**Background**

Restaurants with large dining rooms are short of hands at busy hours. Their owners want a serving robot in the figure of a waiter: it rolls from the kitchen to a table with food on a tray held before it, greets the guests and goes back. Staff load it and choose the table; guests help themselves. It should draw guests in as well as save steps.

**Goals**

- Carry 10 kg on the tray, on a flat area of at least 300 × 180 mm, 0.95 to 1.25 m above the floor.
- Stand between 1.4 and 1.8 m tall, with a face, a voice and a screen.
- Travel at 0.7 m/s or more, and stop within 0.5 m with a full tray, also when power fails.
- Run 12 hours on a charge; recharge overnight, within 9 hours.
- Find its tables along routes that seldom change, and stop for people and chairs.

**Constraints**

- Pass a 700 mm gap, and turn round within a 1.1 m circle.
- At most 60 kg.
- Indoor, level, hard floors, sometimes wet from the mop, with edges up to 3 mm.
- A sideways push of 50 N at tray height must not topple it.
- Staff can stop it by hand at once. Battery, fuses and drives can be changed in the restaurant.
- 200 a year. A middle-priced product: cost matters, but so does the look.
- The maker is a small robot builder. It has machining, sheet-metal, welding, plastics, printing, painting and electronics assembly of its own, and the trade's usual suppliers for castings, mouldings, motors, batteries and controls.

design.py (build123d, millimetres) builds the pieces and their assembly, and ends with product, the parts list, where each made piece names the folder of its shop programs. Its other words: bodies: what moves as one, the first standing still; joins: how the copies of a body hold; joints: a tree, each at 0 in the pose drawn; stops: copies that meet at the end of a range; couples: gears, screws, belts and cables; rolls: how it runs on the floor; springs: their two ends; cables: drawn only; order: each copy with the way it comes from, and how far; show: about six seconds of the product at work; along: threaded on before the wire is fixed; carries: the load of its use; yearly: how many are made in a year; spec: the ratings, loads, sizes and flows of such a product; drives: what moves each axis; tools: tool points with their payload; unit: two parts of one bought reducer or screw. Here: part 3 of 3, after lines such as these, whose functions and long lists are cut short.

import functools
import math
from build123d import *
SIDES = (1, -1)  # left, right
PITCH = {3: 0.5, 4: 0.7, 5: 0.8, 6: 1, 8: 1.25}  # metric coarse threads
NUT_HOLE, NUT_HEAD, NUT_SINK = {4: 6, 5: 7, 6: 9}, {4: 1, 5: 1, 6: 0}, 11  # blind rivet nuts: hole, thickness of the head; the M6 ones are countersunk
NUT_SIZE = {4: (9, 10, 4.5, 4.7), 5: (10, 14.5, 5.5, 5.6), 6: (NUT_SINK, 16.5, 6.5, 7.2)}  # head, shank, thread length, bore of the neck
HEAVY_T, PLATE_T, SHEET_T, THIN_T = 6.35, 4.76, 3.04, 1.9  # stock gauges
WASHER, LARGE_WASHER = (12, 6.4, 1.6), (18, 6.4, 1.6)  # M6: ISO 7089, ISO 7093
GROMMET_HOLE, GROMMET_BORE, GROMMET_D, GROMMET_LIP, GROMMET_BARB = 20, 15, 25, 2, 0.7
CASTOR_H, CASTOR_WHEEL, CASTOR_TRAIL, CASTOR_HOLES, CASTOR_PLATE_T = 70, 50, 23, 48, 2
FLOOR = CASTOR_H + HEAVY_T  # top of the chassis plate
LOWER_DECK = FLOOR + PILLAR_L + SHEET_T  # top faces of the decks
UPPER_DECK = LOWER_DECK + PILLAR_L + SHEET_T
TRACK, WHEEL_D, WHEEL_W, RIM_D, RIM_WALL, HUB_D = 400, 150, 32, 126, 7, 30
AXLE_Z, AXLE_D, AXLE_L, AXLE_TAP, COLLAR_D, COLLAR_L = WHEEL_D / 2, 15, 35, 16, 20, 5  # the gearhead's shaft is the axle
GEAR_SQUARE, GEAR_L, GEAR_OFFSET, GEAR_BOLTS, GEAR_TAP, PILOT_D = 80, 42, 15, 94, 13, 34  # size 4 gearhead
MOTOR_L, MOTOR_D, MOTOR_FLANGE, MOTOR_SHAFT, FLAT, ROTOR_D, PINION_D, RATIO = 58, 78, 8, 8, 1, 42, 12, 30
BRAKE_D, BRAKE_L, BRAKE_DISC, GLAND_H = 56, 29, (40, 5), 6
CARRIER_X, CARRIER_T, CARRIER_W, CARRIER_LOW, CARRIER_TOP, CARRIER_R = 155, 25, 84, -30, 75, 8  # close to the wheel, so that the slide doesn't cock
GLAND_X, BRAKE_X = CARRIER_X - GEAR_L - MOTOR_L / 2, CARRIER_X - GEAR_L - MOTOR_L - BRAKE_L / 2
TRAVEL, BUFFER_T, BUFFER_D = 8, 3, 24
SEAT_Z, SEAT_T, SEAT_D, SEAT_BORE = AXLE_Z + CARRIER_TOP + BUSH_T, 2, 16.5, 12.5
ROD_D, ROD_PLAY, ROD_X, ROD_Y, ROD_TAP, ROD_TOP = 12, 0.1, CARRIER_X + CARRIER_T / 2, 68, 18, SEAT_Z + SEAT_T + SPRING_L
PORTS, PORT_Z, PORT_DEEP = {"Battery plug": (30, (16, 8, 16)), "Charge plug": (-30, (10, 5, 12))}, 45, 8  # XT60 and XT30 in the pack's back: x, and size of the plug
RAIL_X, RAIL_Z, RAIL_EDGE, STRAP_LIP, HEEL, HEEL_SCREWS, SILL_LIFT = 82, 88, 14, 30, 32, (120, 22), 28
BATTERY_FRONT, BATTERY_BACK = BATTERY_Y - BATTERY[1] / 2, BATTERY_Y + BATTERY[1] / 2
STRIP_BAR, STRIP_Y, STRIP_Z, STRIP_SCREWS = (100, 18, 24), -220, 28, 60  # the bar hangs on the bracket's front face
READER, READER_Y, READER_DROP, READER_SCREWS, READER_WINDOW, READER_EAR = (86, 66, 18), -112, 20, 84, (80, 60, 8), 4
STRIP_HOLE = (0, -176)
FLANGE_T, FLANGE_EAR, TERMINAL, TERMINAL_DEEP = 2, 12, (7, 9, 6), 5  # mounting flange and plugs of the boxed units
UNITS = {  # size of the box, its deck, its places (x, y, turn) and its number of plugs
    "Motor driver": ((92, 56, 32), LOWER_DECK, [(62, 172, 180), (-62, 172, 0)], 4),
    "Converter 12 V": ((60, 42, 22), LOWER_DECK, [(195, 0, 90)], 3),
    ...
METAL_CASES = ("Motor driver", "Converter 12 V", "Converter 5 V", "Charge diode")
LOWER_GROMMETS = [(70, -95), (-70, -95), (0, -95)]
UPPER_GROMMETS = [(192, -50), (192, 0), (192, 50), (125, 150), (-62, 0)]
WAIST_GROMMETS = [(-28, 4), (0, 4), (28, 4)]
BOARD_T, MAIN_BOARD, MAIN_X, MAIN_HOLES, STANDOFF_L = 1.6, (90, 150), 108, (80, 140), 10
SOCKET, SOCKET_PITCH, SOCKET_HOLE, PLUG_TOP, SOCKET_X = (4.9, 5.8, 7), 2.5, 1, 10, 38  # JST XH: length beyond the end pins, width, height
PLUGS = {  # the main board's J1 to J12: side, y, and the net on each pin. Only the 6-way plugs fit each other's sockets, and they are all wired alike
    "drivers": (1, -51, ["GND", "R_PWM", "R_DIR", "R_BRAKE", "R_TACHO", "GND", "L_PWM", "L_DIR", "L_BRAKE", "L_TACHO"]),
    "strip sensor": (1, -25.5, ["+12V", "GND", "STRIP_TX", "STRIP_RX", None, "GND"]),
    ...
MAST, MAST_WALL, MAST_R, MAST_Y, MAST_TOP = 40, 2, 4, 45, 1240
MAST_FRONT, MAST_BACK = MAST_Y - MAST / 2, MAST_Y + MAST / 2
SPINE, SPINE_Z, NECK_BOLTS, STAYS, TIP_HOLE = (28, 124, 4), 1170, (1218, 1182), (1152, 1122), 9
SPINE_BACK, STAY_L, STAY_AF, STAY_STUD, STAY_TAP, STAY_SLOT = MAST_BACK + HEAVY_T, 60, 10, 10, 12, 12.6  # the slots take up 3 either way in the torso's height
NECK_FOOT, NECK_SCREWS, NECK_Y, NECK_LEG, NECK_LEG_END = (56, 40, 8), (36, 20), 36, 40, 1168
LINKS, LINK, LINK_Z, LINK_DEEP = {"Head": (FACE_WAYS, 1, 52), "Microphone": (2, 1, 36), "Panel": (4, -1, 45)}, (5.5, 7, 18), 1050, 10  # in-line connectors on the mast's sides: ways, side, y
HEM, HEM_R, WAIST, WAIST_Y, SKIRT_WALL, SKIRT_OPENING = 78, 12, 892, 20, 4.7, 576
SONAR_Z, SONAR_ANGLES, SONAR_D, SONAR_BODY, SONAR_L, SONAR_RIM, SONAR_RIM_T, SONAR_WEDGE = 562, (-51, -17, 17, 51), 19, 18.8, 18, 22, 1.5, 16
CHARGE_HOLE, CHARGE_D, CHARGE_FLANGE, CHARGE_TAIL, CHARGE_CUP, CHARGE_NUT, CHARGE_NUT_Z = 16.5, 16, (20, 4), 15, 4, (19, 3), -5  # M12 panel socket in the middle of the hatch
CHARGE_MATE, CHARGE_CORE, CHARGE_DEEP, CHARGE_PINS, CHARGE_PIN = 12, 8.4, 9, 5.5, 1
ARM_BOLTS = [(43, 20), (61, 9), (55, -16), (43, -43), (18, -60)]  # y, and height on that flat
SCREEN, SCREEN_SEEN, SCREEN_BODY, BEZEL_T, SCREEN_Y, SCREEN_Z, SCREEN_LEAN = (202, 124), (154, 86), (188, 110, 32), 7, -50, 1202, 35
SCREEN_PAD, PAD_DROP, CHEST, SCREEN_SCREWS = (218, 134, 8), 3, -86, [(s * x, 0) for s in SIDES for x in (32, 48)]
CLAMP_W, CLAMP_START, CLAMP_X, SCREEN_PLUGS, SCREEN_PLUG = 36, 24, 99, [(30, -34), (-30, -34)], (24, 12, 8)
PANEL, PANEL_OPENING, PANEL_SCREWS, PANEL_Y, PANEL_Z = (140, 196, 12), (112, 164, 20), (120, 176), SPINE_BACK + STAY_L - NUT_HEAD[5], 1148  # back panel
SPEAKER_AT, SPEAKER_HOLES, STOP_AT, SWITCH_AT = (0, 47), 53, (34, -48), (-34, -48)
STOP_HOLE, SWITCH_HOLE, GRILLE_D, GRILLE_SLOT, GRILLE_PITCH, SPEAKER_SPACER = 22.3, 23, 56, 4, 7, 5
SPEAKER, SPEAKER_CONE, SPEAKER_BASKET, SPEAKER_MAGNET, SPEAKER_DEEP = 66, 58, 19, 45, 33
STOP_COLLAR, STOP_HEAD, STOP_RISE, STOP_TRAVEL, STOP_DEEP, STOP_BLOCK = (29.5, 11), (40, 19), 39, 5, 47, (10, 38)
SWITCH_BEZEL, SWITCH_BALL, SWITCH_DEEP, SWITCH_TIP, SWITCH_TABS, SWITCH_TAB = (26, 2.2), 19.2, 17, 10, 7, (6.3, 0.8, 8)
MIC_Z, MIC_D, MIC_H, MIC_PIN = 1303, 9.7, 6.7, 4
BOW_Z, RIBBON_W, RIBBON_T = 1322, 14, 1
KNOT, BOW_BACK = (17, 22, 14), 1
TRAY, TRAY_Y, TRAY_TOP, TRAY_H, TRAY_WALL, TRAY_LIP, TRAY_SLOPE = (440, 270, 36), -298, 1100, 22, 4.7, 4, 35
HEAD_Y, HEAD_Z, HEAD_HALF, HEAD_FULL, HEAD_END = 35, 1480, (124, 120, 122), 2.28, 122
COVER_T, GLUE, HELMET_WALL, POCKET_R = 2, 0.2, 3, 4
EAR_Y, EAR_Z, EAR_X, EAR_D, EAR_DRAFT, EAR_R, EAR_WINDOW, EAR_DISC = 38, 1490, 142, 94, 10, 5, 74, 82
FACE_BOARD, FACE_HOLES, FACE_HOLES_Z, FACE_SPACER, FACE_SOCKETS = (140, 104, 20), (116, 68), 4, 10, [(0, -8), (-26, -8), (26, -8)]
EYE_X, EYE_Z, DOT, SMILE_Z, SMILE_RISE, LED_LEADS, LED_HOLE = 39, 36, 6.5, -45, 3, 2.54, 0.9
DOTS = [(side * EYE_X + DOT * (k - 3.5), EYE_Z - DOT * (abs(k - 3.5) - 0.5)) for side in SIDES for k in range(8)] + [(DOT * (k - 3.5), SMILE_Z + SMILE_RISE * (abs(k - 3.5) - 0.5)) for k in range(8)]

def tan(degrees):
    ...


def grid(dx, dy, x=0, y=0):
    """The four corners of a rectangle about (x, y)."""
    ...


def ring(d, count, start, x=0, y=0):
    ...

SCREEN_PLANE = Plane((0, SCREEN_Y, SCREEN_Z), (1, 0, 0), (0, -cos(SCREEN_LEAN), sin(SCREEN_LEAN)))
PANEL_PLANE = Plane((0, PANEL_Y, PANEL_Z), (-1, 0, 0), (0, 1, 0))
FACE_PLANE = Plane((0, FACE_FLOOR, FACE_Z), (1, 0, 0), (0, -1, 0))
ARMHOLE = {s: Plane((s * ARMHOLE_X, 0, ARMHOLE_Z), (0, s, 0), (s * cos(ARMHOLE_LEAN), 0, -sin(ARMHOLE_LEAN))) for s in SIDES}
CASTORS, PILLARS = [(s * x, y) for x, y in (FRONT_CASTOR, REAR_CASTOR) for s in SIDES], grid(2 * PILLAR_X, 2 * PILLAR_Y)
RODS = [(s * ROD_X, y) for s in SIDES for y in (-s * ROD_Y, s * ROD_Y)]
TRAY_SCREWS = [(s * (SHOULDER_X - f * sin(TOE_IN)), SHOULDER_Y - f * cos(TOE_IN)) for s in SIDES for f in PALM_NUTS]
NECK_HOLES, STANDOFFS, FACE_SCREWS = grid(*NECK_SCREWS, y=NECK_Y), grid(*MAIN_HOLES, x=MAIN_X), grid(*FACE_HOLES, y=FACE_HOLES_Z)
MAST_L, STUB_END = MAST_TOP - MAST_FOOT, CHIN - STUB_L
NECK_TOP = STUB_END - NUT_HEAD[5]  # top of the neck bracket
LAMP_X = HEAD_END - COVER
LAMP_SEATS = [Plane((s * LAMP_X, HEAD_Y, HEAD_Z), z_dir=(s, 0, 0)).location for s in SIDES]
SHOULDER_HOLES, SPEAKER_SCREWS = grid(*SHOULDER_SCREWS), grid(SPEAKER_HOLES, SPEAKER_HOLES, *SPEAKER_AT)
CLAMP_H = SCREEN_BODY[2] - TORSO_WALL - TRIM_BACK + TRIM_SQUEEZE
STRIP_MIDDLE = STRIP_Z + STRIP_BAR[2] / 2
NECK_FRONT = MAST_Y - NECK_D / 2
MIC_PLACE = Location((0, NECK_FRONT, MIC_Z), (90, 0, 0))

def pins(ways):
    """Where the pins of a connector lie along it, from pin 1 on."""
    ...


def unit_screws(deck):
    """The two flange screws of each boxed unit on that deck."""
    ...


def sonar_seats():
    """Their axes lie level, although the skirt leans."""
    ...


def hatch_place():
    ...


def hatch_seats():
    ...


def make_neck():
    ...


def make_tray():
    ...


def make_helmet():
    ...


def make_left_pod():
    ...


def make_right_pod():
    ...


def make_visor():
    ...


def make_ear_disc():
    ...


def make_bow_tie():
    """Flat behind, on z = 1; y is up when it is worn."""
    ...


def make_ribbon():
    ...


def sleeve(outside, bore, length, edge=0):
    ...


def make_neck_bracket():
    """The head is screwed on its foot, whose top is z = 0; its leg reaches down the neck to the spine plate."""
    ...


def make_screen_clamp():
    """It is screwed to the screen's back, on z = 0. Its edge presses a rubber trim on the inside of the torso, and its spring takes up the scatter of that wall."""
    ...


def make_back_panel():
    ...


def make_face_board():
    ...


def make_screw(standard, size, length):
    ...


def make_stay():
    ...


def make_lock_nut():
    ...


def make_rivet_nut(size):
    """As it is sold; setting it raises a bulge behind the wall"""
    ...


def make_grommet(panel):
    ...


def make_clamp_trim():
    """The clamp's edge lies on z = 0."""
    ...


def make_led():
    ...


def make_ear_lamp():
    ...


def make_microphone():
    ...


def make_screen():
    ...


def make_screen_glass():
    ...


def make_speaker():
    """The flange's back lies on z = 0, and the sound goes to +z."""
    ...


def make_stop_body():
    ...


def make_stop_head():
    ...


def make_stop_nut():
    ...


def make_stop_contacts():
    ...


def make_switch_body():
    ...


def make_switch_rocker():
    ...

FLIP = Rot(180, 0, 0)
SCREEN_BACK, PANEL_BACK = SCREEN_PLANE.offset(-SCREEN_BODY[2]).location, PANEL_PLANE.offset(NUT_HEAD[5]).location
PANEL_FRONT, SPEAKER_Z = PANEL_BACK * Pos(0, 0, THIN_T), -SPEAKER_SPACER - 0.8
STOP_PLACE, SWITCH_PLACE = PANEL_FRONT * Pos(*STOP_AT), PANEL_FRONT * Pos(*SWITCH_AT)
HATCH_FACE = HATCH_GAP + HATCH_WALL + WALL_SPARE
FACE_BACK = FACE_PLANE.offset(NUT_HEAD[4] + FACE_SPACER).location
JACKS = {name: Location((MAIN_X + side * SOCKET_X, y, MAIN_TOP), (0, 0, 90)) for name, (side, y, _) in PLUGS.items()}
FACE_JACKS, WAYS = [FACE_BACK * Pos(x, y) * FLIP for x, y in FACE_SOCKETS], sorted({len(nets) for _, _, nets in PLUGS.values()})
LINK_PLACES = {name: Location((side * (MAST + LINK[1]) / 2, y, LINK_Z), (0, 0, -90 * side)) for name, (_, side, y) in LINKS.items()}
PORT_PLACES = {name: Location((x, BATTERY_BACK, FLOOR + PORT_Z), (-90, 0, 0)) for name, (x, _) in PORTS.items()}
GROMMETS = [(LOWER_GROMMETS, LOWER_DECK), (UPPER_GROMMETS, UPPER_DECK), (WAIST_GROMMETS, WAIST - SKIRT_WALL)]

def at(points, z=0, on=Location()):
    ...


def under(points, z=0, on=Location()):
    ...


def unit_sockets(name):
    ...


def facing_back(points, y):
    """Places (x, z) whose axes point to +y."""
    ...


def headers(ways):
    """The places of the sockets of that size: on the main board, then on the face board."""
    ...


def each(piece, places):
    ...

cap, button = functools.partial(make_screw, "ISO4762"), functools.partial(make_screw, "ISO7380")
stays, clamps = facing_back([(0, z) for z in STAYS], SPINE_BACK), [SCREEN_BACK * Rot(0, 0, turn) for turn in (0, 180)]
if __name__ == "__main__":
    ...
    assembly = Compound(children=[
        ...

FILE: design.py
        Pos(0, TRAY_Y, TRAY_TOP - TRAY_H) * make_tray(),  # Tray-1
        *each(make_screw("ISO10642", 5, 20), at(TRAY_SCREWS, TRAY_TOP - TRAY_H + TRAY_WALL)),  # Tray screw
        SCREEN_PLANE.location * make_screen(),  # Screen-1
        SCREEN_PLANE.location * make_screen_glass(),  # Screen glass-1
        *each(make_screen_clamp(), clamps),  # Screen clamp
        *each(make_clamp_trim(), [p * Pos(CLAMP_X, 0, CLAMP_H) for p in clamps]),  # Clamp trim
        *each(button(4, 10), under(SCREEN_SCREWS, -THIN_T, SCREEN_BACK)),  # Clamp screw
        *each(make_stay(), stays),  # Stay
        *each(sleeve(*LARGE_WASHER), [p * Pos(0, 0, STAY_L + THIN_T) for p in stays]),  # Stay washer
        *each(button(6, 12), [p * Pos(0, 0, STAY_L + THIN_T + LARGE_WASHER[2]) for p in stays]),  # Stay screw
        *each(make_rivet_nut(5), at(grid(*PANEL_SCREWS), 0, PANEL_PLANE.location)),  # Panel nut
        PANEL_BACK * make_back_panel(),  # Back panel-1
        *each(button(5, 20), at(grid(*PANEL_SCREWS), 0, PANEL_FRONT)),  # Panel screw
        PANEL_BACK * Pos(*SPEAKER_AT, SPEAKER_Z) * make_speaker(),  # Speaker-1
        *each(sleeve(6, 3.2, SPEAKER_SPACER), under(SPEAKER_SCREWS, 0, PANEL_BACK)),  # Speaker spacer
        *each(button(3, 14), at(SPEAKER_SCREWS, 0, PANEL_FRONT)),  # Speaker screw
        *each(make_lock_nut(), under(SPEAKER_SCREWS, SPEAKER_Z, PANEL_BACK)),  # Speaker nut
        STOP_PLACE * make_stop_body(),  # Stop body-1
        STOP_PLACE * make_stop_head(),  # Stop head-1
        STOP_PLACE * make_stop_nut(),  # Stop nut-1
        STOP_PLACE * make_stop_contacts(),  # Stop contacts-1
        SWITCH_PLACE * make_switch_body(),  # Power switch-1
        SWITCH_PLACE * make_switch_rocker(),  # Rocker-1
        Location() * make_neck(),  # Neck-1
        MIC_PLACE * Pos(0, 0, -MIC_H + 1) * make_microphone(),  # Microphone-1
        Pos(0, MAST_Y, BOW_Z) * make_ribbon(),  # Ribbon-1
        Location((0, NECK_FRONT + BOW_BACK, BOW_Z), (90, 0, 0)) * make_bow_tie(),  # Bow tie-1
        Location() * make_helmet(),  # Helmet-1
        *each(make_rivet_nut(5), under(NECK_HOLES, STUB_END)),  # Neck nut
        Pos(0, NECK_Y, NECK_TOP) * make_neck_bracket(),  # Neck bracket-1
        Pos(0, NECK_Y, NECK_TOP - HEAVY_T) * FLIP * make_grommet(HEAVY_T),  # Neck grommet-1
        *each(button(5, 25), under(NECK_HOLES, NECK_TOP - HEAVY_T)),  # Neck screw
        *each(cap(6, 16), facing_back([(0, z) for z in NECK_BOLTS], SPINE_BACK + HEAVY_T)),  # Spine screw
        *each(make_rivet_nut(4), at(FACE_SCREWS, 0, FACE_PLANE.location)),  # Face nut
        *each(sleeve(8, 4.3, FACE_SPACER), under(FACE_SCREWS, 0, FACE_BACK)),  # Face spacer
        FACE_BACK * make_face_board(),  # Face board-1
        *each(make_led(), at(DOTS, BOARD_T, FACE_BACK)),  # Face LED
        *each(button(4, 25), at(FACE_SCREWS, BOARD_T, FACE_BACK)),  # Face screw
        Location() * make_visor(),  # Visor-1
        *each(make_ear_lamp(), LAMP_SEATS),  # Ear lamp
        Location() * make_left_pod(),  # Left pod-1
        Location() * make_right_pod(),  # Right pod-1
        *each(make_ear_disc(), [Plane((s * (EAR_X - 2 * COVER_T), EAR_Y, EAR_Z), z_dir=(s, 0, 0)).location for s in SIDES]),  # Ear disc
    ])


# Wiring. Leads are tied to decks and mast every 150, with a loop at drives, hatch, back panel, neck and face; they are drawn taut


def point(place, x=0, y=0, z=0):
    return (place * Pos(x, y, z)).position


def plug(name, number, copy=0):
    return point(unit_sockets(name)[copy * UNITS[name][3] + number], z=TERMINAL[2])


def jack(name, net=None, copy=0):
    """The top of a plug on the main board: its middle, or the pin that carries the net."""
    nets = PLUGS[name][2]
    return point(JACKS[name], [pin for pin, on in zip(pins(len(nets)), nets) if on == net][copy] if net else 0, z=PLUG_TOP)


def link(name, pin=0):
    """Where a lead enters a connector on the mast from below, and where it leaves its plug."""
    return [point(LINK_PLACES[name], pin, z=z) for z in (0, 2 * LINK[2] - LINK_DEEP)]


def port(name, pole):
    """The back of a plug on the battery: plus (0) or minus (1)."""
    wide, _, long = PORTS[name][1]
    return point(PORT_PLACES[name], (pole - 0.5) * wide / 2, z=long - PORT_DEEP)


def lane(grommet, number):
    """One of four ways through a grommet."""
    return ring(GROMMET_BORE / 2, 4, 45, *grommet)[number]


def across(start, level, end):
    """The two corners of a level run between two upright ones."""
    return [(*tuple(start)[:2], level), (*tuple(end)[:2], level)]


def hop(start, level, end):
    return [start, *across(start, level, end), end]


def cable(d, colour, *corners, end="frame"):
    """Straight runs, with a bend of 3.5 diameters' radius at each corner; the last run lies on the body named."""
    points = [Vector(p) for p in corners]
    ways = [(b - a).normalized() for a, b in zip(points, points[1:])]
    through = [(points[0], ways[0])]
    for corner, before, after in zip(points[1:], ways, ways[1:]):
        tangent = 3.5 * d * tan(before.get_angle(after) / 2)
        through += [(corner - before * tangent, before), (corner + after * tangent, after)]
    through.append((points[-1], ways[-1]))
    return {"d": d, "finish": colour + " rubber", "through": [[end if k >= len(through) - 2 else "frame", list(p), list(way)] for k, (p, way) in enumerate(through)]}


def twin(aside, *corners, colours=("red", "black")):
    """Two thin leads, on either side of the way."""
    return [cable(1.5, colour, *[Vector(p) + (Vector(aside) + Vector(0, 0, -1.5 * (0 < k < len(corners) - 1))) * s for k, p in enumerate(corners)]) for s, colour in zip(SIDES, colours)]

def looms():
    low, high = LOWER_DECK + 60, UPPER_DECK + 50  # the base level of the runs over each deck
    waist = high + 130
    right, middle, left = WAIST_GROMMETS
    front, side, rear, back, centre = UPPER_GROMMETS
    tabs = [point(SWITCH_PLACE, 0, s * SWITCH_TABS / 2, -SWITCH_DEEP - SWITCH_TAB[2]) for s in SIDES]
    contacts = [point(STOP_PLACE, 0, s * (STOP_BLOCK[1] / 2 - 5), -STOP_DEEP) for s in SIDES]
    tags = point(PANEL_BACK, SPEAKER_AT[0], SPEAKER_AT[1] - SPEAKER_MAGNET / 2 - 7, SPEAKER_Z - SPEAKER_BASKET - 1.5)
    capsule, faces = point(MIC_PLACE, z=1 - MIC_H - MIC_PIN), [point(place, z=PLUG_TOP) for place in FACE_JACKS]
    head, mic, speaker, stop = link("Head"), link("Microphone"), link("Panel", -SOCKET_PITCH), link("Panel", SOCKET_PITCH)
    strip_way, reader_way = lane(LOWER_GROMMETS[2], 3), lane(LOWER_GROMMETS[2], 1)
    motor_ways, brake_ways = ([lane(LOWER_GROMMETS[k], k + first) for k in (0, 1)] for first in (0, 2))

    def up(start, level, way):
        return [start, *across(start, level, way)]

    def from_pack(name, pole, level, end):
        start = port(name, pole)
        return [start, *hop(Vector(start.X, BATTERY_BACK + 26, start.Z), level, end)]

    def from_hatch(aside):
        return [point(hatch_place(), aside, 0, HATCH_FACE - CHARGE_TAIL - CHARGE_CUP - more) for more in (0, 25)]

    def from_board(start, rise, way, level, end):
        return [*up(start, high + rise, way), *across(way, level, end)]

    def to_drive(way, s, x, z):
        return [*across(way, LOWER_DECK - 45, (s * x, 0)), (s * x, 0, AXLE_Z + GEAR_OFFSET + z + GLAND_H)]

    def to_link(way, end, rise=0):
        return [(*way, WAIST + 30 + rise), (end.X, end.Y, WAIST + 110 + rise), end]

    def to_screen(way, number):
        end, normal = point(SCREEN_BACK, *SCREEN_PLUGS[number], -SCREEN_PLUG[2]), SCREEN_PLANE.z_dir
        return [(*way, (end + normal * ((way[1] - end.Y) / normal.Y)).Z), end]

    def sonar(number, seat):
        end = plug("Ultrasonic unit", number)
        return [point(seat, z=-SONAR_L), point(seat, z=-SONAR_L - 30), (end.X, end.Y, high + 60), end]

    charge, sense = from_hatch(CHARGE_PINS / 2), from_hatch(-CHARGE_PINS / 2)
    return [
        # Battery to plus and minus block
        cable(3, "red", *from_pack("Battery plug", 1, low - 10, plug("Fuse holder", 0))),
        cable(3, "red", *up(plug("Fuse holder", 1), low + 25, lane(back, 2)), *across(lane(back, 2), high + 15, plug("Circuit breaker", 1)), plug("Circuit breaker", 1)),
        cable(3, "red", *up(plug("Circuit breaker", 0), waist, (MAST, MAST_BACK)), (*lane(left, 0), waist), (*lane(left, 0), tabs[1].Z), tabs[1]),
        cable(3, "red", *up(plug("Distribution block", 2), low + 40, lane(centre, 0)), *across(lane(centre, 0), waist - 10, lane(left, 2)), (*lane(left, 2), tabs[0].Z), tabs[0]),
        cable(3, "black", *from_pack("Battery plug", 0, low, plug("Distribution block", 4, 1))),
        # Charging
        cable(4, "black", *charge, (*tuple(plug("Charge diode", 2))[:2], charge[1].Z), plug("Charge diode", 2)),
        cable(2, "red", *hop(plug("Charge diode", 1), low + 5, plug("Charge fuse", 1))),
        cable(2, "red", *from_pack("Charge plug", 1, low - 10, plug("Charge fuse", 0))),
        cable(2, "black", *from_pack("Charge plug", 0, low + 13, plug("Charge diode", 0))),
        cable(3, "grey", *sense, (*lane(back, 0), sense[1].Z - 8), *across(lane(back, 0), high, jack("charger")), jack("charger")),
        # Drives
        cable(3, "red", *hop(plug("Distribution block", 3), low + 10, plug("Motor relay", 0))),
        *[cable(3, "red", *hop(plug("Motor relay", 2 - k), low + 10 + 10 * k, plug("Motor driver", 1, k))) for k in (0, 1)],
        *[cable(3, "black", *hop(plug("Distribution block", k, 1), low + 15 + 10 * k, plug("Motor driver", 2, k))) for k in (0, 1)],
        *[cable(6, "black", *up(plug("Motor driver", 0, k), low + 5, motor_ways[k]), *to_drive(motor_ways[k], s, GLAND_X, MOTOR_D / 2), end=name + " drive") for k, (s, name) in HANDS],
        *[cable(3, "blue", *from_board(jack("coils", "BRAKES", k), 16 + 8 * k, lane(front, 3 * k), low + 25 + 5 * k, brake_ways[k]), *to_drive(brake_ways[k], s, BRAKE_X, BRAKE_D / 2), end=name + " drive") for k, (s, name) in HANDS],
        cable(4, "grey", *from_board(jack("drivers", "R_DIR"), 0, lane(front, 2), low + 51, plug("Motor driver", 3, 1)), plug("Motor driver", 3, 1)),
        cable(4, "grey", *from_board(jack("drivers", "L_DIR"), 0, lane(front, 1), low + 40, plug("Motor driver", 3, 0)), plug("Motor driver", 3, 0)),
        cable(3, "grey", *from_board(jack("coils", "COIL"), 0, lane(rear, 2), low + 46, plug("Motor relay", 3)), plug("Motor relay", 3)),
        # Low voltages, and the battery's voltage through a fuse of its own
        *[cable(2, colour, *hop(plug("Distribution block", k + 2 * pole, pole), low + 35 - 35 * k - 5 * pole, plug(name, pole)))
          for k, name in enumerate(("Converter 12 V", "Converter 5 V")) for pole, colour in enumerate(("red", "black"))],
        cable(3, "black", *up(plug("Converter 5 V", 2), low + 20, lane(centre, 2)), *across(lane(centre, 2), waist, lane(right, 2)), *to_screen(lane(right, 2), 1)),
        cable(4, "black", *from_board(jack("supply", "VIN", 1), 8, lane(rear, 0), low + 20, plug("Converter 12 V", 2)), plug("Converter 12 V", 2)),
        cable(3, "red", *hop(plug("Distribution block", 4), low - 10, plug("Sense fuse", 1))),
        cable(2, "red", *from_board(jack("supply", "BATTERY"), 0, lane(rear, 1), low + 34, plug("Sense fuse", 0)), plug("Sense fuse", 0)),
        # Sensors and modules of the base
        cable(4, "grey", *from_board(jack("strip sensor"), 0, lane(side, 2), low + 62, strip_way), *across(strip_way, FLOOR + 45, STRIP_HOLE), (*STRIP_HOLE, STRIP_MIDDLE), (0, STRIP_Y, STRIP_MIDDLE)),
        cable(4, "grey", *from_board(jack("card reader"), 8, lane(side, 3), low + 57, reader_way), (*reader_way, CASTOR_H - READER_DROP)),
        cable(4, "grey", *hop(jack("ultrasonic unit"), high + 10, plug("Ultrasonic unit", 4))),
        cable(4, "grey", *hop(jack("radio"), high + 50, plug("Radio module", 0))),
        cable(4, "grey", *up(jack("voice module"), high + 70, (0, -MAST)), (*tuple(plug("Voice module", 2))[:2], high + 70), plug("Voice module", 2)),
        *[cable(3, "black", *sonar(k, seat)) for k, seat in enumerate(sonar_seats())],
        # The mast's loom: it ends in the screen's plugs, the switch's push-on tabs and three connectors, and stays when head and torso come off
        cable(4, "grey", *up(jack("screen"), waist + 40, lane(left, 3)), *to_screen(lane(left, 3), 0)),
        cable(4, "grey", *up(jack("face"), waist + 50, lane(left, 1)), *to_link(lane(left, 1), head[0])),
        *twin((0, SOCKET_PITCH / 2, 0), *up(jack("stop button"), waist + 30, (0, -MAST / 2)), (*lane(right, 0), waist + 30), *to_link(lane(right, 0), stop[0]), colours=("yellow", "yellow")),
        *twin((0, SOCKET_PITCH / 2, 0), *up(plug("Voice module", 1), waist + 10, lane(right, 1)), *to_link(lane(right, 1), speaker[0], 20)),
        *twin((0, SOCKET_PITCH / 2, 0), *up(plug("Voice module", 0), waist + 60, lane(middle, 1)), (*lane(middle, 1), WAIST + 30), *to_link((mic[0].X, MAST_FRONT - 8), mic[0], 30)),
        # The leads of back panel, neck and head
        *[cable(1.5, "yellow", start, (start.X, start.Y, end.Z), (end.X, MAST_BACK + 5, end.Z), end) for start, end in zip([link("Panel", pin)[1] for pin in pins(4)[2:]], contacts)],
        *twin((1, 1, 0), speaker[1], (speaker[1].X, speaker[1].Y, tags.Z - 2), (speaker[1].X, SPINE_BACK + 14, tags.Z - 2), (0, SPINE_BACK + 22, tags.Z), tags),
        *twin((-LED_LEADS / 2, 0, 0), mic[1], (mic[1].X, mic[1].Y, MAST_TOP + 15), (0, capsule.Y + 12, MIC_Z), capsule),
        cable(4, "grey", head[1], (head[1].X, head[1].Y, MAST_TOP + 20), (0, NECK_Y, NECK_TOP - 30), (0, NECK_Y, faces[0].Z), faces[0]),
        *[lead for start, s in zip(faces[:0:-1], SIDES) for lead in twin((0, 0, -1), start, start + Vector(0, 35), (s * 55, HEAD_Y, HEAD_Z), (s * LAMP_X, HEAD_Y, HEAD_Z))],
    ]


# The product


def some(name, first, last=None):
    return [f"{name}-{k}" for k in range(first, (last or first) + 1)]


def share(k, name, count=1):
    """The copies that belong to the left (0) or right (1) side."""
    return some(name, k * count + 1, (k + 1) * count)


def put(copies, way=None, travel=40, **how):
    return {"put": copies, **({"from": list(way), "travel": travel} if way else {}), **how}


def group(name, steps, way=None, travel=40, **how):
    """Built aside, then put in as one."""
    return [{"group": name, "steps": steps}, put(["@" + name], way, travel, **how)]


def washered(name, ways, travel):
    """Screws, each with its washer captive on it."""
    return [step for k, way in enumerate(ways, 1) for step in group(f"{name.lower()} screw {k}", [put(some(name + " screw", k)), put(some(name + " washer", k), [-v for v in way], travel)], way, travel)]


def outward(name, seats):
    """One copy on each seat, each from its own side."""
    return [put(some(name, k), Plane(seat).z_dir, 60) for k, seat in enumerate(seats, 1)]


def made(folder, material, finish, **more):
    return {"folder": folder, "material": material, "finish": finish, **more}


def bought(name, material, finish, grams, **more):
    return {"bought": name, "material": material, "finish": finish, "grams": grams, **more}


def thread(size, start, end, male=False, pitch=None):
    return {"male": male, "d": size, "pitch": pitch or PITCH[size], "from": list(start), "to": list(end)}


def rivet_nut(size, sheet, grams):
    _, shank, length, _ = NUT_SIZE[size]
    return bought(f"blind rivet nut M{size}, {'flat' if NUT_HEAD[size] else 'countersunk'} head, sheet {sheet}, steel", "zinc steel", "zinc steel", grams, threads=[thread(size, (0, 0, length - shank), (0, 0, -shank))])


def spacer(size, length, grams):
    return bought(f"round spacer M{size} x {length}, bore {size + (0.2 if size == 3 else 0.3)}, outside {2 * size}, nylon", "pa6", "natural white nylon", grams)


ABOVE, BELOW, FRONT, BEHIND = (0, 0, 1), (0, 0, -1), (0, -1, 0), (0, 1, 0)
HANDS = list(enumerate(zip(SIDES, ("left", "right"))))
WHITE, BLUE, STEEL, ALUMINIUM, SHEET = "#f2f2ee paint", "#14248c paint", "mild steel S235", "aluminium 6061-T6", "aluminium 5052-H32"
MOTOR = "brushless DC motor 24 V 60 W 3000 rpm with Hall sensors, 80 frame, with spring-applied brake 0.07 N m, coil 12 V 4 W"
GEARBOX = "spur gearbox 30:1, 80 frame, 15 shaft with a 5 keyway and an M5 end thread, 8 N m, 450 N radial load"
WHEEL = "drive wheel 150 x 32, rubber on an aluminium centre, bore 15 with a 5 keyway, 80 kg"
DRIVER = "brushless motor driver 18-36 V, 5 A rated, 10 A peak, with Hall inputs, speed ramp, stall trip and electric braking"
DIODE = "ideal diode module 60 V 10 A, blocks reverse current"
CASTOR = "swivel castor, top plate 60 x 60, 50 x 20 rubber, 40 kg"
HMI = "7 inch touch panel 800 x 480, 5 V 4 W, with serial port and wireless network"
STOP = "emergency stop button 22 mm, 40 mm head, twist release, 1 NC"
SWITCH = "round rocker switch, hole 23, on-off, 16 A 250 V"
CHARGE = "circular connector M12 A, 4 pins, panel, front mount, 250 V, 4 A"
JST = "JST XH connector, {} ways, 3 A: board header and keyed plug"
IN_LINE = "in-line connector, {} ways, 3 A: socket on a self-adhesive base, and keyed plug with latch"
BOARD_HEADERS, FACE_HEADERS = ([(ways, k) for ways in WAYS for k, place in enumerate(headers(ways), 1) if place in board] for board in (JACKS.values(), FACE_JACKS))
ROD_FEET, ROD_CAPS, AXLE_ENDS = some("End washer", 1, 4), some("End washer", 5, 8), some("End washer", 9, 10)
GROMMET_COPIES = [some("Grommet", 1 + sum(len(p) for p, _ in GROMMETS[:k]), sum(len(p) for p, _ in GROMMETS[:k + 1])) for k in range(len(GROMMETS))]


def drive_steps(k, s, name):
    out, inward = (s, 0, 0), (-s, 0, 0)
    return group(name + " drive", [
        put(share(k, "Cradle")), put(share(k, "Guide rod", 2), ABOVE), put(ROD_FEET[2 * k:2 * k + 2], BELOW), put(share(k, "Rod screw", 2), BELOW), put(share(k, "Buffer", 2), ABOVE, 150),
        *group(name + " carrier", [
            put(share(k, "Carrier")), put(share(k, "Bush", 4)[::2], ABOVE), put(share(k, "Bush", 4)[1::2], BELOW),
            *group(name + " gearbox", [put([c for part in ("Gearbox", "Gearbox shaft", "Pinion") for c in share(k, part)]), put(share(k, "Key"), ABOVE)], inward, 60),
            put([c for part in ("Motor", "Rotor", "Brake") for c in share(k, part)], inward), put(share(k, "Motor screw", 4), inward, 120),
            put(share(k, "Hub") + share(k, "Tyre"), out, 50), put([AXLE_ENDS[k]], out), put(share(k, "End screw"), out)], ABOVE, 220),
        put(share(k, "Spring seat", 2), ABOVE, 60), put(share(k, "Spring", 2), ABOVE, 60), put(ROD_CAPS[2 * k:2 * k + 2], ABOVE), put(share(k + 2, "Rod screw", 2), ABOVE)], BELOW, 230)


def deck_steps(level, grommets, first):
    units = [put(share(k, name) + share(k, name + " plug", plugs) * (name in METAL_CASES), ABOVE) for name, (_, on, places, plugs) in UNITS.items() if on == level for k in range(len(places))]
    return [put(grommets, ABOVE), *units, put(some("Unit screw", first, first + len(unit_screws(level)) - 1), ABOVE, 60)]


def torso_steps():
    """The clamps go in through the back opening, and so does a straight driver to their screws."""
    normal = SCREEN_PLANE.z_dir
    return [put(["Torso-1"]), put(some("Panel nut", 1, 4), BEHIND), put(["Screen-1", "Screen glass-1"], normal, 90),
            *[step for k, (s, name) in HANDS for step in group(name + " clamp", [put(share(k, "Screen clamp")), put(share(k, "Clamp trim"), normal)], path=[list(-normal * 36), [-s * 63, 0, 0], [0, 180, 0]])],
            put(some("Clamp screw", 1, 4), -normal, 210), *group("neck", [put(["Neck-1"]), put(["Microphone-1"], FRONT)], ABOVE)]


def arm_steps(k, s, name):
    """Arm and bracket are joined on the bench, in a jig that sets the palm level; the web then slides in through the armhole."""
    inward, count = -ARMHOLE[s].z_dir, len(ARM_BOLTS)
    return group(name + " arm", [put([name.title() + " arm-1"]), put(share(k, "Arm nut", count), inward), put(share(k, "Palm nut", 2), ABOVE),
                                 *group(name + " shoulder", [put(share(k, "Shoulder flange")), put(share(k, "Shoulder web"), inward)], inward), put(share(k, "Arm screw", count), inward, 160)], (s, 0, 0), 170)


product = {
    "name": "Restaurant waiter robot",
    "yearly": 200,
    "pieces": {
        "Skirt": made("skirt", "PA6", WHITE), "Band": made("band", "ABS", "#f2f2ee plastic"), "Hatch": made("hatch", "ABS", "#f2f2ee plastic"),
        "Torso": made("torso", "PA6", BLUE), "Neck": made("neck", "ABS", "#f2f2ee plastic"), "Helmet": made("helmet", "PA6", BLUE),
        "Left arm": made("left_arm", "PA6", WHITE), "Right arm": made("right_arm", "PA6", WHITE), "Tray": made("tray", "ABS", "#f2f2ee plastic"),
        "Left pod": made("left_pod", "ABS", "#f2f2ee plastic"), "Right pod": made("right_pod", "ABS", "#f2f2ee plastic"),
        "Visor": made("visor", "acrylic", "#1a10c0 clear"), "Ear disc": made("ear_disc", "acrylic", "#cfeec4 plastic"),
        "Bow tie": made("bow_tie", "ABS", "#141a5e plastic"), "Ribbon": made("ribbon", "fabric", "#141a5e fabric"),
        "Chassis plate": made("chassis_plate", STEEL, "dark grey paint"), "Lower deck": made("lower_deck", SHEET, "aluminium"), "Upper deck": made("upper_deck", SHEET, "aluminium"),
        "Pillar": made("pillar", "free-cutting steel 11SMnPb30", "zinc steel"), "Post": made("post", ALUMINIUM, "aluminium"),
        "Carrier": made("carrier", ALUMINIUM, "aluminium"), "Guide rod": made("guide_rod", "hardened shaft steel", "bright steel"), "Buffer": made("buffer", "rubber", "black rubber"),
        "Cradle": made("cradle", STEEL, "zinc steel"), "End washer": made("end_washer", STEEL, "zinc steel"), "Spring seat": made("spring_seat", "acetal (POM)", "white plastic"), "Spring": made("spring", "spring steel", "blackened steel"),
        "Battery pad": made("battery_pad", "foam", "black foam"), "Strip bracket": made("strip_bracket", SHEET, "aluminium"), "Waist peg": made("waist_peg", ALUMINIUM, "aluminium"),
        **{name: made(name.lower().replace(" ", "_"), STEEL, "dark grey paint")
           for name in ("Battery bracket", "Battery strap", "Mast", "Mast foot", "Gusset", "Waist plate", "Shoulder plate", "Spine plate", "Neck bracket", "Shoulder web", "Shoulder flange")},
        "Screen clamp": made("screen_clamp", SHEET, "aluminium"), "Back panel": made("back_panel", SHEET, BLUE),
        "Main board": made("main_board", "FR4", "green"), "Face board": made("face_board", "FR4", "blue"),
        "Castor plate": bought(CASTOR, "zinc steel", "zinc steel", 86), "Castor fork": bought(CASTOR, "zinc steel", "zinc steel", 93), "Castor wheel": bought(CASTOR, "rubber", "grey", 33),
        "Motor": bought(MOTOR, "steel", "black paint", 900), "Rotor": bought(MOTOR, "steel", "bright steel", 400), "Brake": bought(MOTOR, "steel", "zinc steel", 300),
        "Gearbox": bought(GEARBOX, "aluminium", "grey paint", 720), "Pinion": bought(GEARBOX, "steel", "bright steel", 10),
        "Gearbox shaft": bought(GEARBOX, "steel", "bright steel", 110, threads=[thread(5, (0, 0, AXLE_L), (0, 0, AXLE_L - AXLE_TAP))]),
        "Bush": bought("flanged sintered bush 12 x 18 x 12, flange 24 x 3", "sintered bronze SINT-A50, oil-soaked", "bronze, brass-coloured", 15.1),
        "Key": bought("parallel key DIN6885 A 5 x 5 x 25, steel C45", "steel C45", "bright steel", 4.7),
        "Hub": bought(WHEEL, "aluminium", "aluminium", 430), "Tyre": bought(WHEEL, "rubber", "dark grey rubber", 200),
        "Shoulder washer": {"bought": "ISO7089 M6"}, **{name + " washer": bought("large washer ISO 7093 M6, 18 x 1.6, zinc steel", "mild steel", "zinc steel", 2.8) for name in ("Post", "Stay")},
        "Hatch washer": bought("large washer ISO 7093 M5, 15 x 1, zinc steel", "mild steel", "zinc steel", 1.2),
        "Stay": bought("male-female hexagon standoff M6 x 60 + 10, 10 across flats, brass", "brass", "brass", 43.8,
                       threads=[thread(6, (0, 0, -1.5 * PITCH[6]), (0, 0, -STAY_STUD), True), thread(6, (0, 0, STAY_L), (0, 0, STAY_L - STAY_TAP))]),
        "Clamp trim": bought("rubber edge trim, U channel 6 x 10 for 2 mm sheet, cut to 36", "rubber EPDM", "black rubber", 2),
        "Battery plug": bought("XT60 plug, keyed, 2 poles, 30 A", "pa6", "yellow plastic", 4), "Charge plug": bought("XT30 plug, keyed, 2 poles, 15 A", "pa6", "yellow plastic", 1),
        "Battery": bought("lithium-ion battery pack 7S 25.9 V 25 Ah with protection board, thermistor, XT60 socket and XT30 charge port", "cells in a PVC sleeve", "#2a6fc9 plastic", 3900),
        "Motor driver": bought(DRIVER, "aluminium", "black paint", 212), "Motor driver plug": bought(DRIVER, "pa6", "green plastic", 2),
        **{f"Converter {volts} V{part}": bought(f"DC-DC converter 18-36 V to {volts} V 3 A", *made_of) for volts in (12, 5) for part, made_of in (("", ("aluminium", "aluminium", 79)), (" plug", ("pa6", "green plastic", 2)))},
        "Motor relay": bought("power relay, 12 V coil, 30 A normally open contact, flange mount", "pa6", "black plastic", 45),
        "Distribution block": bought("distribution terminal block, 1 pole, 5 ways, 25 A", "pa6", "grey plastic", 70),
        **{name: bought(f"blade fuse holder with {amps} A 32 V fuse, flange mount", "pa6", "black plastic", 20) for name, amps in (("Fuse holder", 15), ("Charge fuse", 5), ("Sense fuse", 1))},
        "Charge diode": bought(DIODE, "aluminium", "aluminium", 35), "Charge diode plug": bought(DIODE, "pa6", "green plastic", 2),
        "Circuit breaker": bought("thermal circuit breaker 10 A 32 V, flange mount", "pa6", "black plastic", 30),
        "Ultrasonic unit": bought("four-channel ultrasonic ranging unit 12 V 1 W, range adjustable 0.3 to 2.5 m", "ABS", "black plastic", 60),
        "Radio module": bought("433 MHz serial radio module 5 V 0.3 W for the remote control", "ABS", "black plastic", 18),
        "Voice module": bought("voice recognition and MP3 module with amplifier, 12 V 5 W", "ABS", "black plastic", 55),
        "Strip sensor": bought("magnetic guide sensor, 8 points, 12 V 0.6 W", "aluminium", "black paint", 90, threads=[thread(4, (x, y, 0), (x, y, -10)) for x, y in ring(STRIP_SCREWS, 2, 0)]),
        "Card reader": bought("RFID floor card reader 13.56 MHz, 12 V 1 W", "ABS", "grey plastic", 120),
        "Ultrasonic head": bought("ultrasonic parking sensor head 40 kHz with a 16 degree wedge rim, for a 19 hole", "ABS", "#1c1c24 plastic", 10),
        "Screen": bought(HMI, "ABS", "#161618 plastic", 560, threads=[thread(4, (x, y, -SCREEN_BODY[2]), (x, y, 10 - SCREEN_BODY[2])) for x, y in SCREEN_SCREWS]),
        "Screen glass": bought(HMI, "glass", "#2c323c plastic", 35),
        "Speaker": bought("loudspeaker 66 square, 4 ohm, 5 W", "zinc steel", "black paint", 138),
        "Microphone": bought("electret microphone, 9.7 can with dust cloth", "aluminium", "black", 0.8),
        "Stop body": bought(STOP, "pa6", "black plastic", 14, threads=[thread(22, (0, 0, -13), (0, 0, -0.5), True, 1.5)]), "Stop head": bought(STOP, "pa6", "red plastic", 14),
        "Stop nut": bought(STOP, "pa6", "grey plastic", 4, threads=[thread(22, (0, 0, -THIN_T), (0, 0, -THIN_T - 6), pitch=1.5)]), "Stop contacts": bought(STOP, "pa6", "grey plastic", 17),
        "Power switch": bought(SWITCH, "pa6", "black plastic", 6), "Rocker": bought(SWITCH, "pc", "black plastic", 2.5),
        "Charge socket": bought(CHARGE, "brass, nickel plated", "nickel", 18, threads=[thread(CHARGE_D, (0, 0, -CHARGE_TAIL), (0, 0, 0), True, 1.5)]), "Charge insert": bought(CHARGE, "pa66", "black plastic", 2),
        "Socket nut": bought(CHARGE, "brass, nickel plated", "nickel", 2.8, threads=[thread(CHARGE_D, (0, 0, CHARGE_NUT_Z), (0, 0, CHARGE_NUT_Z + CHARGE_NUT[1]), pitch=1.5)]),
        "Charge contacts": bought(CHARGE, "brass, gold plated", "gold", 0.77),
        **{f"{part} {ways}P": bought(JST.format(ways), "pa6", "white plastic", round(grams * ways, 1)) for ways in WAYS for part, grams in (("Socket", 0.1), ("Plug", 0.12))},
        **{f"{name} {part}": bought(IN_LINE.format(ways), "pa6", "black plastic", round(0.3 * ways, 1)) for name, (ways, _, _) in LINKS.items() for part in ("socket", "plug")},
        "Face LED": {"bought": "LED 5", "finish": "#b4b0ff plastic"}, "Ear lamp": bought("round LED lamp module 5 V 0.2 W, green, self-adhesive", "pc", "#cfeec4 plastic", 5),
        "Grommet": bought("push-in rubber grommet with tapered lip, 20 hole, 15 bore, 3 mm panel", "rubber", "black rubber", 2.2),
        **{name + " grommet": bought("push-in rubber grommet with tapered lip, 20 hole, 15 bore, 6.4 mm panel", "rubber", "black rubber", 2.8) for name in ("Chassis", "Neck")},
        "Standoff": bought("hexagon standoff M3 x 10, female-female, 5.5 across flats, brass", "brass", "brass", 1.8, threads=[thread(3, (0, 0, z), (0, 0, STANDOFF_L / 2)) for z in (0, STANDOFF_L)]),
        "Reader spacer": spacer(4, READER_DROP, 0.8), "Face spacer": spacer(4, FACE_SPACER, 0.4), "Speaker spacer": spacer(3, SPEAKER_SPACER, 0.1),
        **{name + " nut": rivet_nut(5, "3-5.5", 2.2) for name in ("Hatch", "Palm", "Panel", "Neck")}, "Arm nut": rivet_nut(6, "3-5.5", 4), "Face nut": rivet_nut(4, "0.5-3", 1.4), "Waist nut": {"bought": "CLINCH M6"},
        **{name + " screw": {"bought": "ISO4762 " + size} for name, size in dict(Bracket="M4x8", Rod="M5x20", Cradle="M5x12", Motor="M5x60", End="M5x20", Heel="M5x8", Waist="M6x25", Shoulder="M6x14", Arm="M6x20", Spine="M6x16").items()},
        **{name + " screw": {"bought": "ISO7380 " + size} for name, size in dict(Castor="M6x8", Sensor="M4x10", Reader="M4x30", Pillar="M8x20", Strap="M8x16", Unit="M3x6", Board="M3x6", Hatch="M5x20", Post="M6x50",
                                                                               Clamp="M4x10", Panel="M5x20", Stay="M6x12", Speaker="M3x14", Neck="M5x25", Face="M4x25").items()},
        "Tray screw": {"bought": "ISO10642 M5x20", "finish": WHITE}, "Pillar stud": {"bought": "ROD M8x30"}, "Speaker nut": {"bought": "ISO10511 M3"},
    },
    "bodies": {
        "frame": ["Chassis plate-1"],
        **{name + " drive": [c for part, count in (("Carrier", 1), ("Bush", 4), ("Spring seat", 2), ("Motor", 1), ("Brake", 1), ("Gearbox", 1), ("Motor screw", 4)) for c in share(k, part, count)] for k, (_, name) in HANDS},
        **{name + " wheel": [c for part in ("Gearbox shaft", "Key", "Hub", "Tyre", "End screw") for c in share(k, part)] + [AXLE_ENDS[k]] for k, (_, name) in HANDS},
        **{name + " rotor": share(k, "Rotor") + share(k, "Pinion") for k, (_, name) in HANDS},
        **{f"castor {k}": some("Castor fork", k) for k in range(1, 5)}, **{f"castor wheel {k}": some("Castor wheel", k) for k in range(1, 5)},
        "stop button": ["Stop head-1"], "rocker": ["Rocker-1"],
    },
    "joins": [
        *[[part, "Mast-1", "weld"] for part in ("Mast foot-1", "Gusset-1", "Gusset-2", "Waist plate-1", "Shoulder plate-1", "Spine plate-1")], *[[gusset, "Mast foot-1", "weld"] for gusset in some("Gusset", 1, 2)],  # MIG fillets
        *[join for k, (_, name) in HANDS for join in ([*share(k, "Shoulder web"), *share(k, "Shoulder flange"), "weld"], [*share(k, "Shoulder flange"), name.title() + " arm-1", "glue"])],  # structural acrylic, on bare faces
        *[[c, *share(k, seat), how] for k, _ in HANDS for part, count, seat, how in (("Bush", 4, "Carrier", "press"), ("Buffer", 2, "Cradle", "glue"), ("Clamp trim", 1, "Screen clamp", "glue")) for c in share(k, part, count)],
        *[[c, "Waist plate-1", "press"] for c in some("Waist nut", 1, 3)], *[[name + "-1", "Battery-1", "press"] for name in PORTS], *[[name + " socket-1", "Mast-1", "glue"] for name in LINKS],
        *[[c, shell, "crimp"] for part, first, last, shell in (("Hatch", 1, 6, "Skirt-1"), ("Panel", 1, 4, "Torso-1"), ("Face", 1, 4, "Helmet-1"), ("Neck", 1, 4, "Helmet-1"), ("Arm", 1, 5, "Left arm-1"),
                                                               ("Arm", 6, 10, "Right arm-1"), ("Palm", 1, 2, "Left arm-1"), ("Palm", 3, 4, "Right arm-1")) for c in some(part + " nut", first, last)],
        *[[c, "Skirt-1", "glue"] for c in some("Ultrasonic head", 1, 4)], ["Power switch-1", "Back panel-1", "snap"], ["Screen glass-1", "Screen-1", "glue"],
        ["Chassis grommet-1", "Chassis plate-1", "snap"], ["Neck grommet-1", "Neck bracket-1", "snap"],
        *[[c, plate, "snap"] for copies, plate in zip(GROMMET_COPIES, ("Lower deck-1", "Upper deck-1", "Waist plate-1")) for c in copies],
        *[[f"Socket {ways}P-{k}", board, "solder"] for sockets, board in ((BOARD_HEADERS, "Main board-1"), (FACE_HEADERS, "Face board-1")) for ways, k in sockets], *[[c, "Face board-1", "solder"] for c in some("Face LED", 1, len(DOTS))],
        # Visor and pods, like the ultrasonic heads, sit on a bead of soft silicone, which a thread cuts when face board or lamps are changed
        *[[c, "Helmet-1", "glue"] for c in ("Visor-1", "Left pod-1", "Right pod-1", "Ear lamp-1", "Ear lamp-2")], ["Ear disc-1", "Left pod-1", "glue"], ["Ear disc-2", "Right pod-1", "glue"],
        *[[*share(k, "Pinion"), *share(k, "Rotor"), "glue"] for k, _ in HANDS],
        ["Neck-1", "Torso-1", "glue"], ["Microphone-1", "Neck-1", "glue"], ["Ribbon-1", "Neck-1", "glue"], ["Bow tie-1", "Ribbon-1", "glue"], *[[c, "Battery strap-1", "glue"] for c in some("Battery pad", 1, 2)],
        ["Charge insert-1", "Charge socket-1", "glue"],  # potted by its maker
    ],
    "joints": [
        *[joint for _, (s, name) in HANDS for joint in (
            {"name": name + " suspension", "type": "slide", "on": "frame", "moves": name + " drive", "at": [s * ROD_X, 0, AXLE_Z + CARRIER_TOP], "axis": ABOVE, "range": [-TRAVEL, TRAVEL]},
            {"name": name + " wheel", "type": "hinge", "on": name + " drive", "moves": name + " wheel", "at": [s * TRACK / 2, 0, AXLE_Z], "axis": [1, 0, 0]},
            {"name": name + " rotor", "type": "hinge", "on": name + " drive", "moves": name + " rotor", "at": [s * GLAND_X, 0, AXLE_Z + GEAR_OFFSET], "axis": [1, 0, 0]})],
        *[joint for k, (x, y) in enumerate(CASTORS, 1) for joint in (
            {"name": f"castor {k}", "type": "hinge", "on": "frame", "moves": f"castor {k}", "at": [x, y, CASTOR_H], "axis": ABOVE},
            {"name": f"castor wheel {k}", "type": "hinge", "on": f"castor {k}", "moves": f"castor wheel {k}", "at": [x, y + CASTOR_TRAIL, CASTOR_WHEEL / 2], "axis": [1, 0, 0]})],
        {"name": "stop button", "type": "slide", "on": "frame", "moves": "stop button", "at": list(point(STOP_PLACE, z=STOP_RISE)), "axis": FRONT, "range": [0, STOP_TRAVEL]},  # it latches, and a twist frees it
        {"name": "rocker", "type": "hinge", "on": "frame", "moves": "rocker", "at": list(point(SWITCH_PLACE)), "axis": [1, 0, 0], "range": [0, 2 * SWITCH_TIP]},
    ],
    "stops": [stop for k, (_, name) in HANDS for stop in ({"joint": name + " suspension", "at": -TRAVEL, "between": [f"Bush-{4 * k + 2}", f"Buffer-{2 * k + 1}"]},
                                                          {"joint": name + " suspension", "at": TRAVEL, "between": [f"Spring seat-{2 * k + 1}", ROD_CAPS[2 * k]]})],
    "couples": [{"follows": name + " rotor", "drive": name + " wheel", "ratio": -RATIO, "between": share(k, "Pinion") + share(k, "Gearbox shaft"), "unit": True} for k, (_, name) in HANDS],
    "springs": [{"copy": f"Spring-{k + 1}", "from": [("left" if x > 0 else "right") + " drive", [x, y, SEAT_Z + SEAT_T]], "to": ["frame", [x, y, ROD_TOP]]} for k, (x, y) in enumerate(RODS)],
    # 60 W at 3000 rpm is 0.19 N m; through 30:1 at 70 % that is 4 N m at 100 rpm, or 0.79 m/s. The springs put 263 N on the two tyres, which pass 158 N to a dry floor and 79 N to wet tile
    # The drivers ramp at 0.8 m/s2, which takes 70 N with a full tray. The brakes give 56 N: they stop it in 0.42 m, at 0.82 m/s2, and hold it on 5 degrees; the rear castors stay down to 1.25, or to 0.89 with the load at the flat area's front edge, but rolling and gear losses may raise the braking to 1.3
    "drives": [{"joint": name + " wheel", "by": share(k, "Motor") + share(k, "Rotor"), "rated": 4, "peak": 8, "speed": 600, "brake": True} for k, (_, name) in HANDS],
    "rolls": {"along": FRONT, "wheels": [[name + " wheel", f"Tyre-{k + 1}"] for k, (_, name) in HANDS] + [[f"castor wheel {k}", f"Castor wheel-{k}"] for k in range(1, 5)]},
    "tools": [{"on": "Tray-1", "at": [0, TRAY_Y, TRAY_TOP - TRAY_H + TRAY_WALL], "payload_kg": 10}],
    "carries": [{"on": ["Tray-1"], "newtons": 100}],
    # Rails
    #   25.9 V, 8 A steady and 15 A for a second: battery, XT60, 15 A fuse, 10 A breaker, power switch, plus block (red, 1.5 mm2); every return goes to the minus block (black)
    #   29.4 V 3.5 A: charge socket, diode, 5 A fuse, XT30, the battery's own port. The socket's contacts are female, and dead without the charger
    #   25.9 V switched, 2 x 3.3 A rated, 2 x 6.6 A for a second: block, motor relay, two motor drivers (1.5 mm2)
    #   12 V 3 A, of which 1.6 are used: block, converter, main board J5. The board makes 5 V 1 A and 3.3 V; a lead from the plus block through a 1 A fuse to pin 8 of that plug gives it the battery's voltage
    #   5 V 3 A: block, converter, screen
    #   The frame is tied to neither pole, as on industrial trucks, so that one chafed lead makes no short circuit
    # Outputs and inputs
    #   Each motor: three phases and its Hall sensors, which are the encoder, in one cable from its driver; the drivers' control on J1; its brake, 12 V 0.33 A, in a blue cable from J4
    #   Strip sensor J2, card reader J3, ultrasonic unit J7 with a cable to each head, radio J8, voice module J9 with speaker and microphone, screen's serial link J11, face board J12 with two leads to each ear lamp
    #   Stop button J10 lies in series with the coils of the relay and of both brakes on J4: it cuts the drivers, lets the brakes close and leaves the logic alive. Any loss of power does the same
    #   The charger's plug bridges two contacts of its socket; through J6 that holds the relay off, whatever the controller does
    "cables": looms(),
    # What comes from below goes in with the base on a stand; plugs go in with their leads, once boards and units are fixed
    # Service: a drive drops out after its cradle's four screws; battery, fuses, breaker, units and main board are reached through the hatch; head, arms, screen and torso are freed through the back opening
    "order": [
        put(["Chassis plate-1"]), put(["Chassis grommet-1"], ABOVE),

        *[put([f"Castor {part}-{k}" for part in ("plate", "fork", "wheel")], BELOW) for k in range(1, 5)], *[put(some("Castor screw", 1, 16)[k::2], path=[[0, 0, -12], [s * 10, 0, 0], [0, 0, -70]]) for k, s in enumerate(SIDES)],
        *group("strip sensor", [put(["Strip bracket-1"]), put(["Strip sensor-1"], FRONT), put(some("Sensor screw", 1, 2), BEHIND)], BELOW, 80), put(some("Bracket screw", 1, 2), BELOW, 80),
        put(some("Reader spacer", 1, 2), BELOW, 80), put(["Card reader-1"], BELOW, 80), put(some("Reader screw", 1, 2), BELOW, 80),
        *group("battery bay", [put(["Battery bracket-1"]), put(some("Pillar", 9, 10), BEHIND), put(some("Strap screw", 1, 2), FRONT)], ABOVE), put(some("Heel screw", 1, 2), ABOVE, 110),
        put(some("Pillar", 1, 4), ABOVE, 150), put(some("Pillar screw", 1, 4), BELOW, 90),
        *group("lower deck", [put(["Lower deck-1"]), *deck_steps(LOWER_DECK, GROMMET_COPIES[0], 1)], ABOVE),
        *[step for k, (s, name) in HANDS for step in drive_steps(k, s, name)], put(some("Cradle screw", 1, 8), BELOW, 80),
        put(some("Pillar stud", 1, 4), ABOVE, 60), put(some("Pillar", 5, 8), ABOVE, 60),
        *group("upper deck", [put(["Upper deck-1"]), *deck_steps(UPPER_DECK, GROMMET_COPIES[1], len(unit_screws(LOWER_DECK)) + 1), put(some("Standoff", 1, 4), ABOVE), put(some("Board screw", 1, 4), BELOW),
                              *group("main board", [put(["Main board-1"]), *[put([f"Socket {ways}P-{k}", f"Plug {ways}P-{k}"], ABOVE) for ways, k in BOARD_HEADERS]], ABOVE), put(some("Board screw", 5, 8), ABOVE)], ABOVE),
        *group("mast", [put(["Mast-1"]), put(["Waist plate-1"], ABOVE, 380), put(["Shoulder plate-1"], FRONT), put(["Spine plate-1"], BEHIND), put(["Mast foot-1"], BELOW),
                        put(["Gusset-1"], (0, 1, 1), 100), put(["Gusset-2"], (0, -1, 1), 100), put(some("Waist nut", 1, 3), BELOW)], ABOVE, 60),
        put(GROMMET_COPIES[2], ABOVE), *[put([name + " socket-1", name + " plug-1"], (side, 0, 0)) for name, (_, side, _) in LINKS.items()], put(some("Pillar screw", 5, 8), ABOVE, 60),
        *group("skirt", [put(["Skirt-1"]), *outward("Hatch nut", hatch_seats()), *outward("Ultrasonic head", sonar_seats())], ABOVE, 1200), put(some("Waist peg", 1, 3), ABOVE), put(some("Waist screw", 1, 3), ABOVE),
        put(some("Post", 1, 6), BELOW, 80), put(["Band-1"], BELOW, 100), *washered("Post", [BELOW] * 6, 80),
        *group("torso", torso_steps(), ABOVE, 380), *[step for k, (s, name) in HANDS for step in arm_steps(k, s, name)], *washered("Shoulder", [BEHIND] * 4, 130),
        *group("head", [
            put(["Helmet-1"]), put(some("Face nut", 1, 4), FRONT, 80), put(some("Neck nut", 1, 4), BELOW),
            *group("neck bracket", [put(["Neck bracket-1"]), put(["Neck grommet-1"], BELOW)], BELOW), put(some("Neck screw", 1, 4), BELOW, 220),
            *[step for k, (s, name) in HANDS for step in (put(share(k, "Ear lamp"), (s, 0, 0)), *group(name + " pod", [put([name.title() + " pod-1"]), put(share(k, "Ear disc"), (-s, 0, 0), 100)], (s, 0, 0), 100))],
            put(some("Face spacer", 1, 4), FRONT, 80),
            *group("face", [put(["Face board-1"]), put(some("Face LED", 1, len(DOTS)), FRONT), *[put([f"Socket {ways}P-{k}", f"Plug {ways}P-{k}"], BEHIND) for ways, k in FACE_HEADERS]], FRONT, 80),
            put(some("Face screw", 1, 4), FRONT, 80), put(["Visor-1"], FRONT, 80)], ABOVE, 220),
        put(some("Spine screw", 1, 2), BEHIND, 90), put(some("Stay", 1, 2), BEHIND, 80),
        *group("back panel", [put(["Back panel-1"]), put(some("Speaker screw", 1, 4), BEHIND), put(some("Speaker spacer", 1, 4), FRONT), put(["Speaker-1"], FRONT), put(some("Speaker nut", 1, 4), FRONT),
                              put(["Power switch-1", "Rocker-1"], BEHIND), put(["Stop body-1", "Stop head-1"], BEHIND), put(["Stop nut-1"], FRONT, 60), put(["Stop contacts-1"], FRONT)], BEHIND, 70),
        put(some("Panel screw", 1, 4), BEHIND), *washered("Stay", [BEHIND] * 2, 40),
        put(["Battery-1"], path=[[0, 0, SILL_LIFT], [0, 220, 0]]),
        *group("strap", [put(["Battery strap-1"]), put(["Battery pad-1"], FRONT), put(["Battery pad-2"], path=[[0, 0, -2], [0, -40, 0]])], path=[[0, 0, 3], [0, 100, 0]]), put(some("Strap screw", 3, 4), BEHIND, 80),
        put([name + "-1" for name in PORTS], BEHIND, 80),
        *group("hatch", [put(["Hatch-1"]), put(["Charge socket-1", "Charge insert-1", "Charge contacts-1"], Plane(hatch_place()).z_dir), put(["Socket nut-1"], -Plane(hatch_place()).z_dir)], BEHIND, 100),
        *washered("Hatch", [Plane(seat).z_dir for seat in hatch_seats()], 60),
        put(["Tray-1"], ABOVE, 20), put(some("Tray screw", 1, 4), ABOVE), put(["Ribbon-1"], in_place="tied"), put(["Bow tie-1"], FRONT),
    ],
    "show": [{"light": True, "seconds": 0.5}, {"move": {"roll": 700}, "seconds": 3}, {"light": True, "seconds": 1}, {"move": {"roll": 0}, "seconds": 2}],
    "spec": {"size": [None, None, 1600], "grams": 50000, "volts": 25.9, "watts": 42, "run_hours": 12},
}
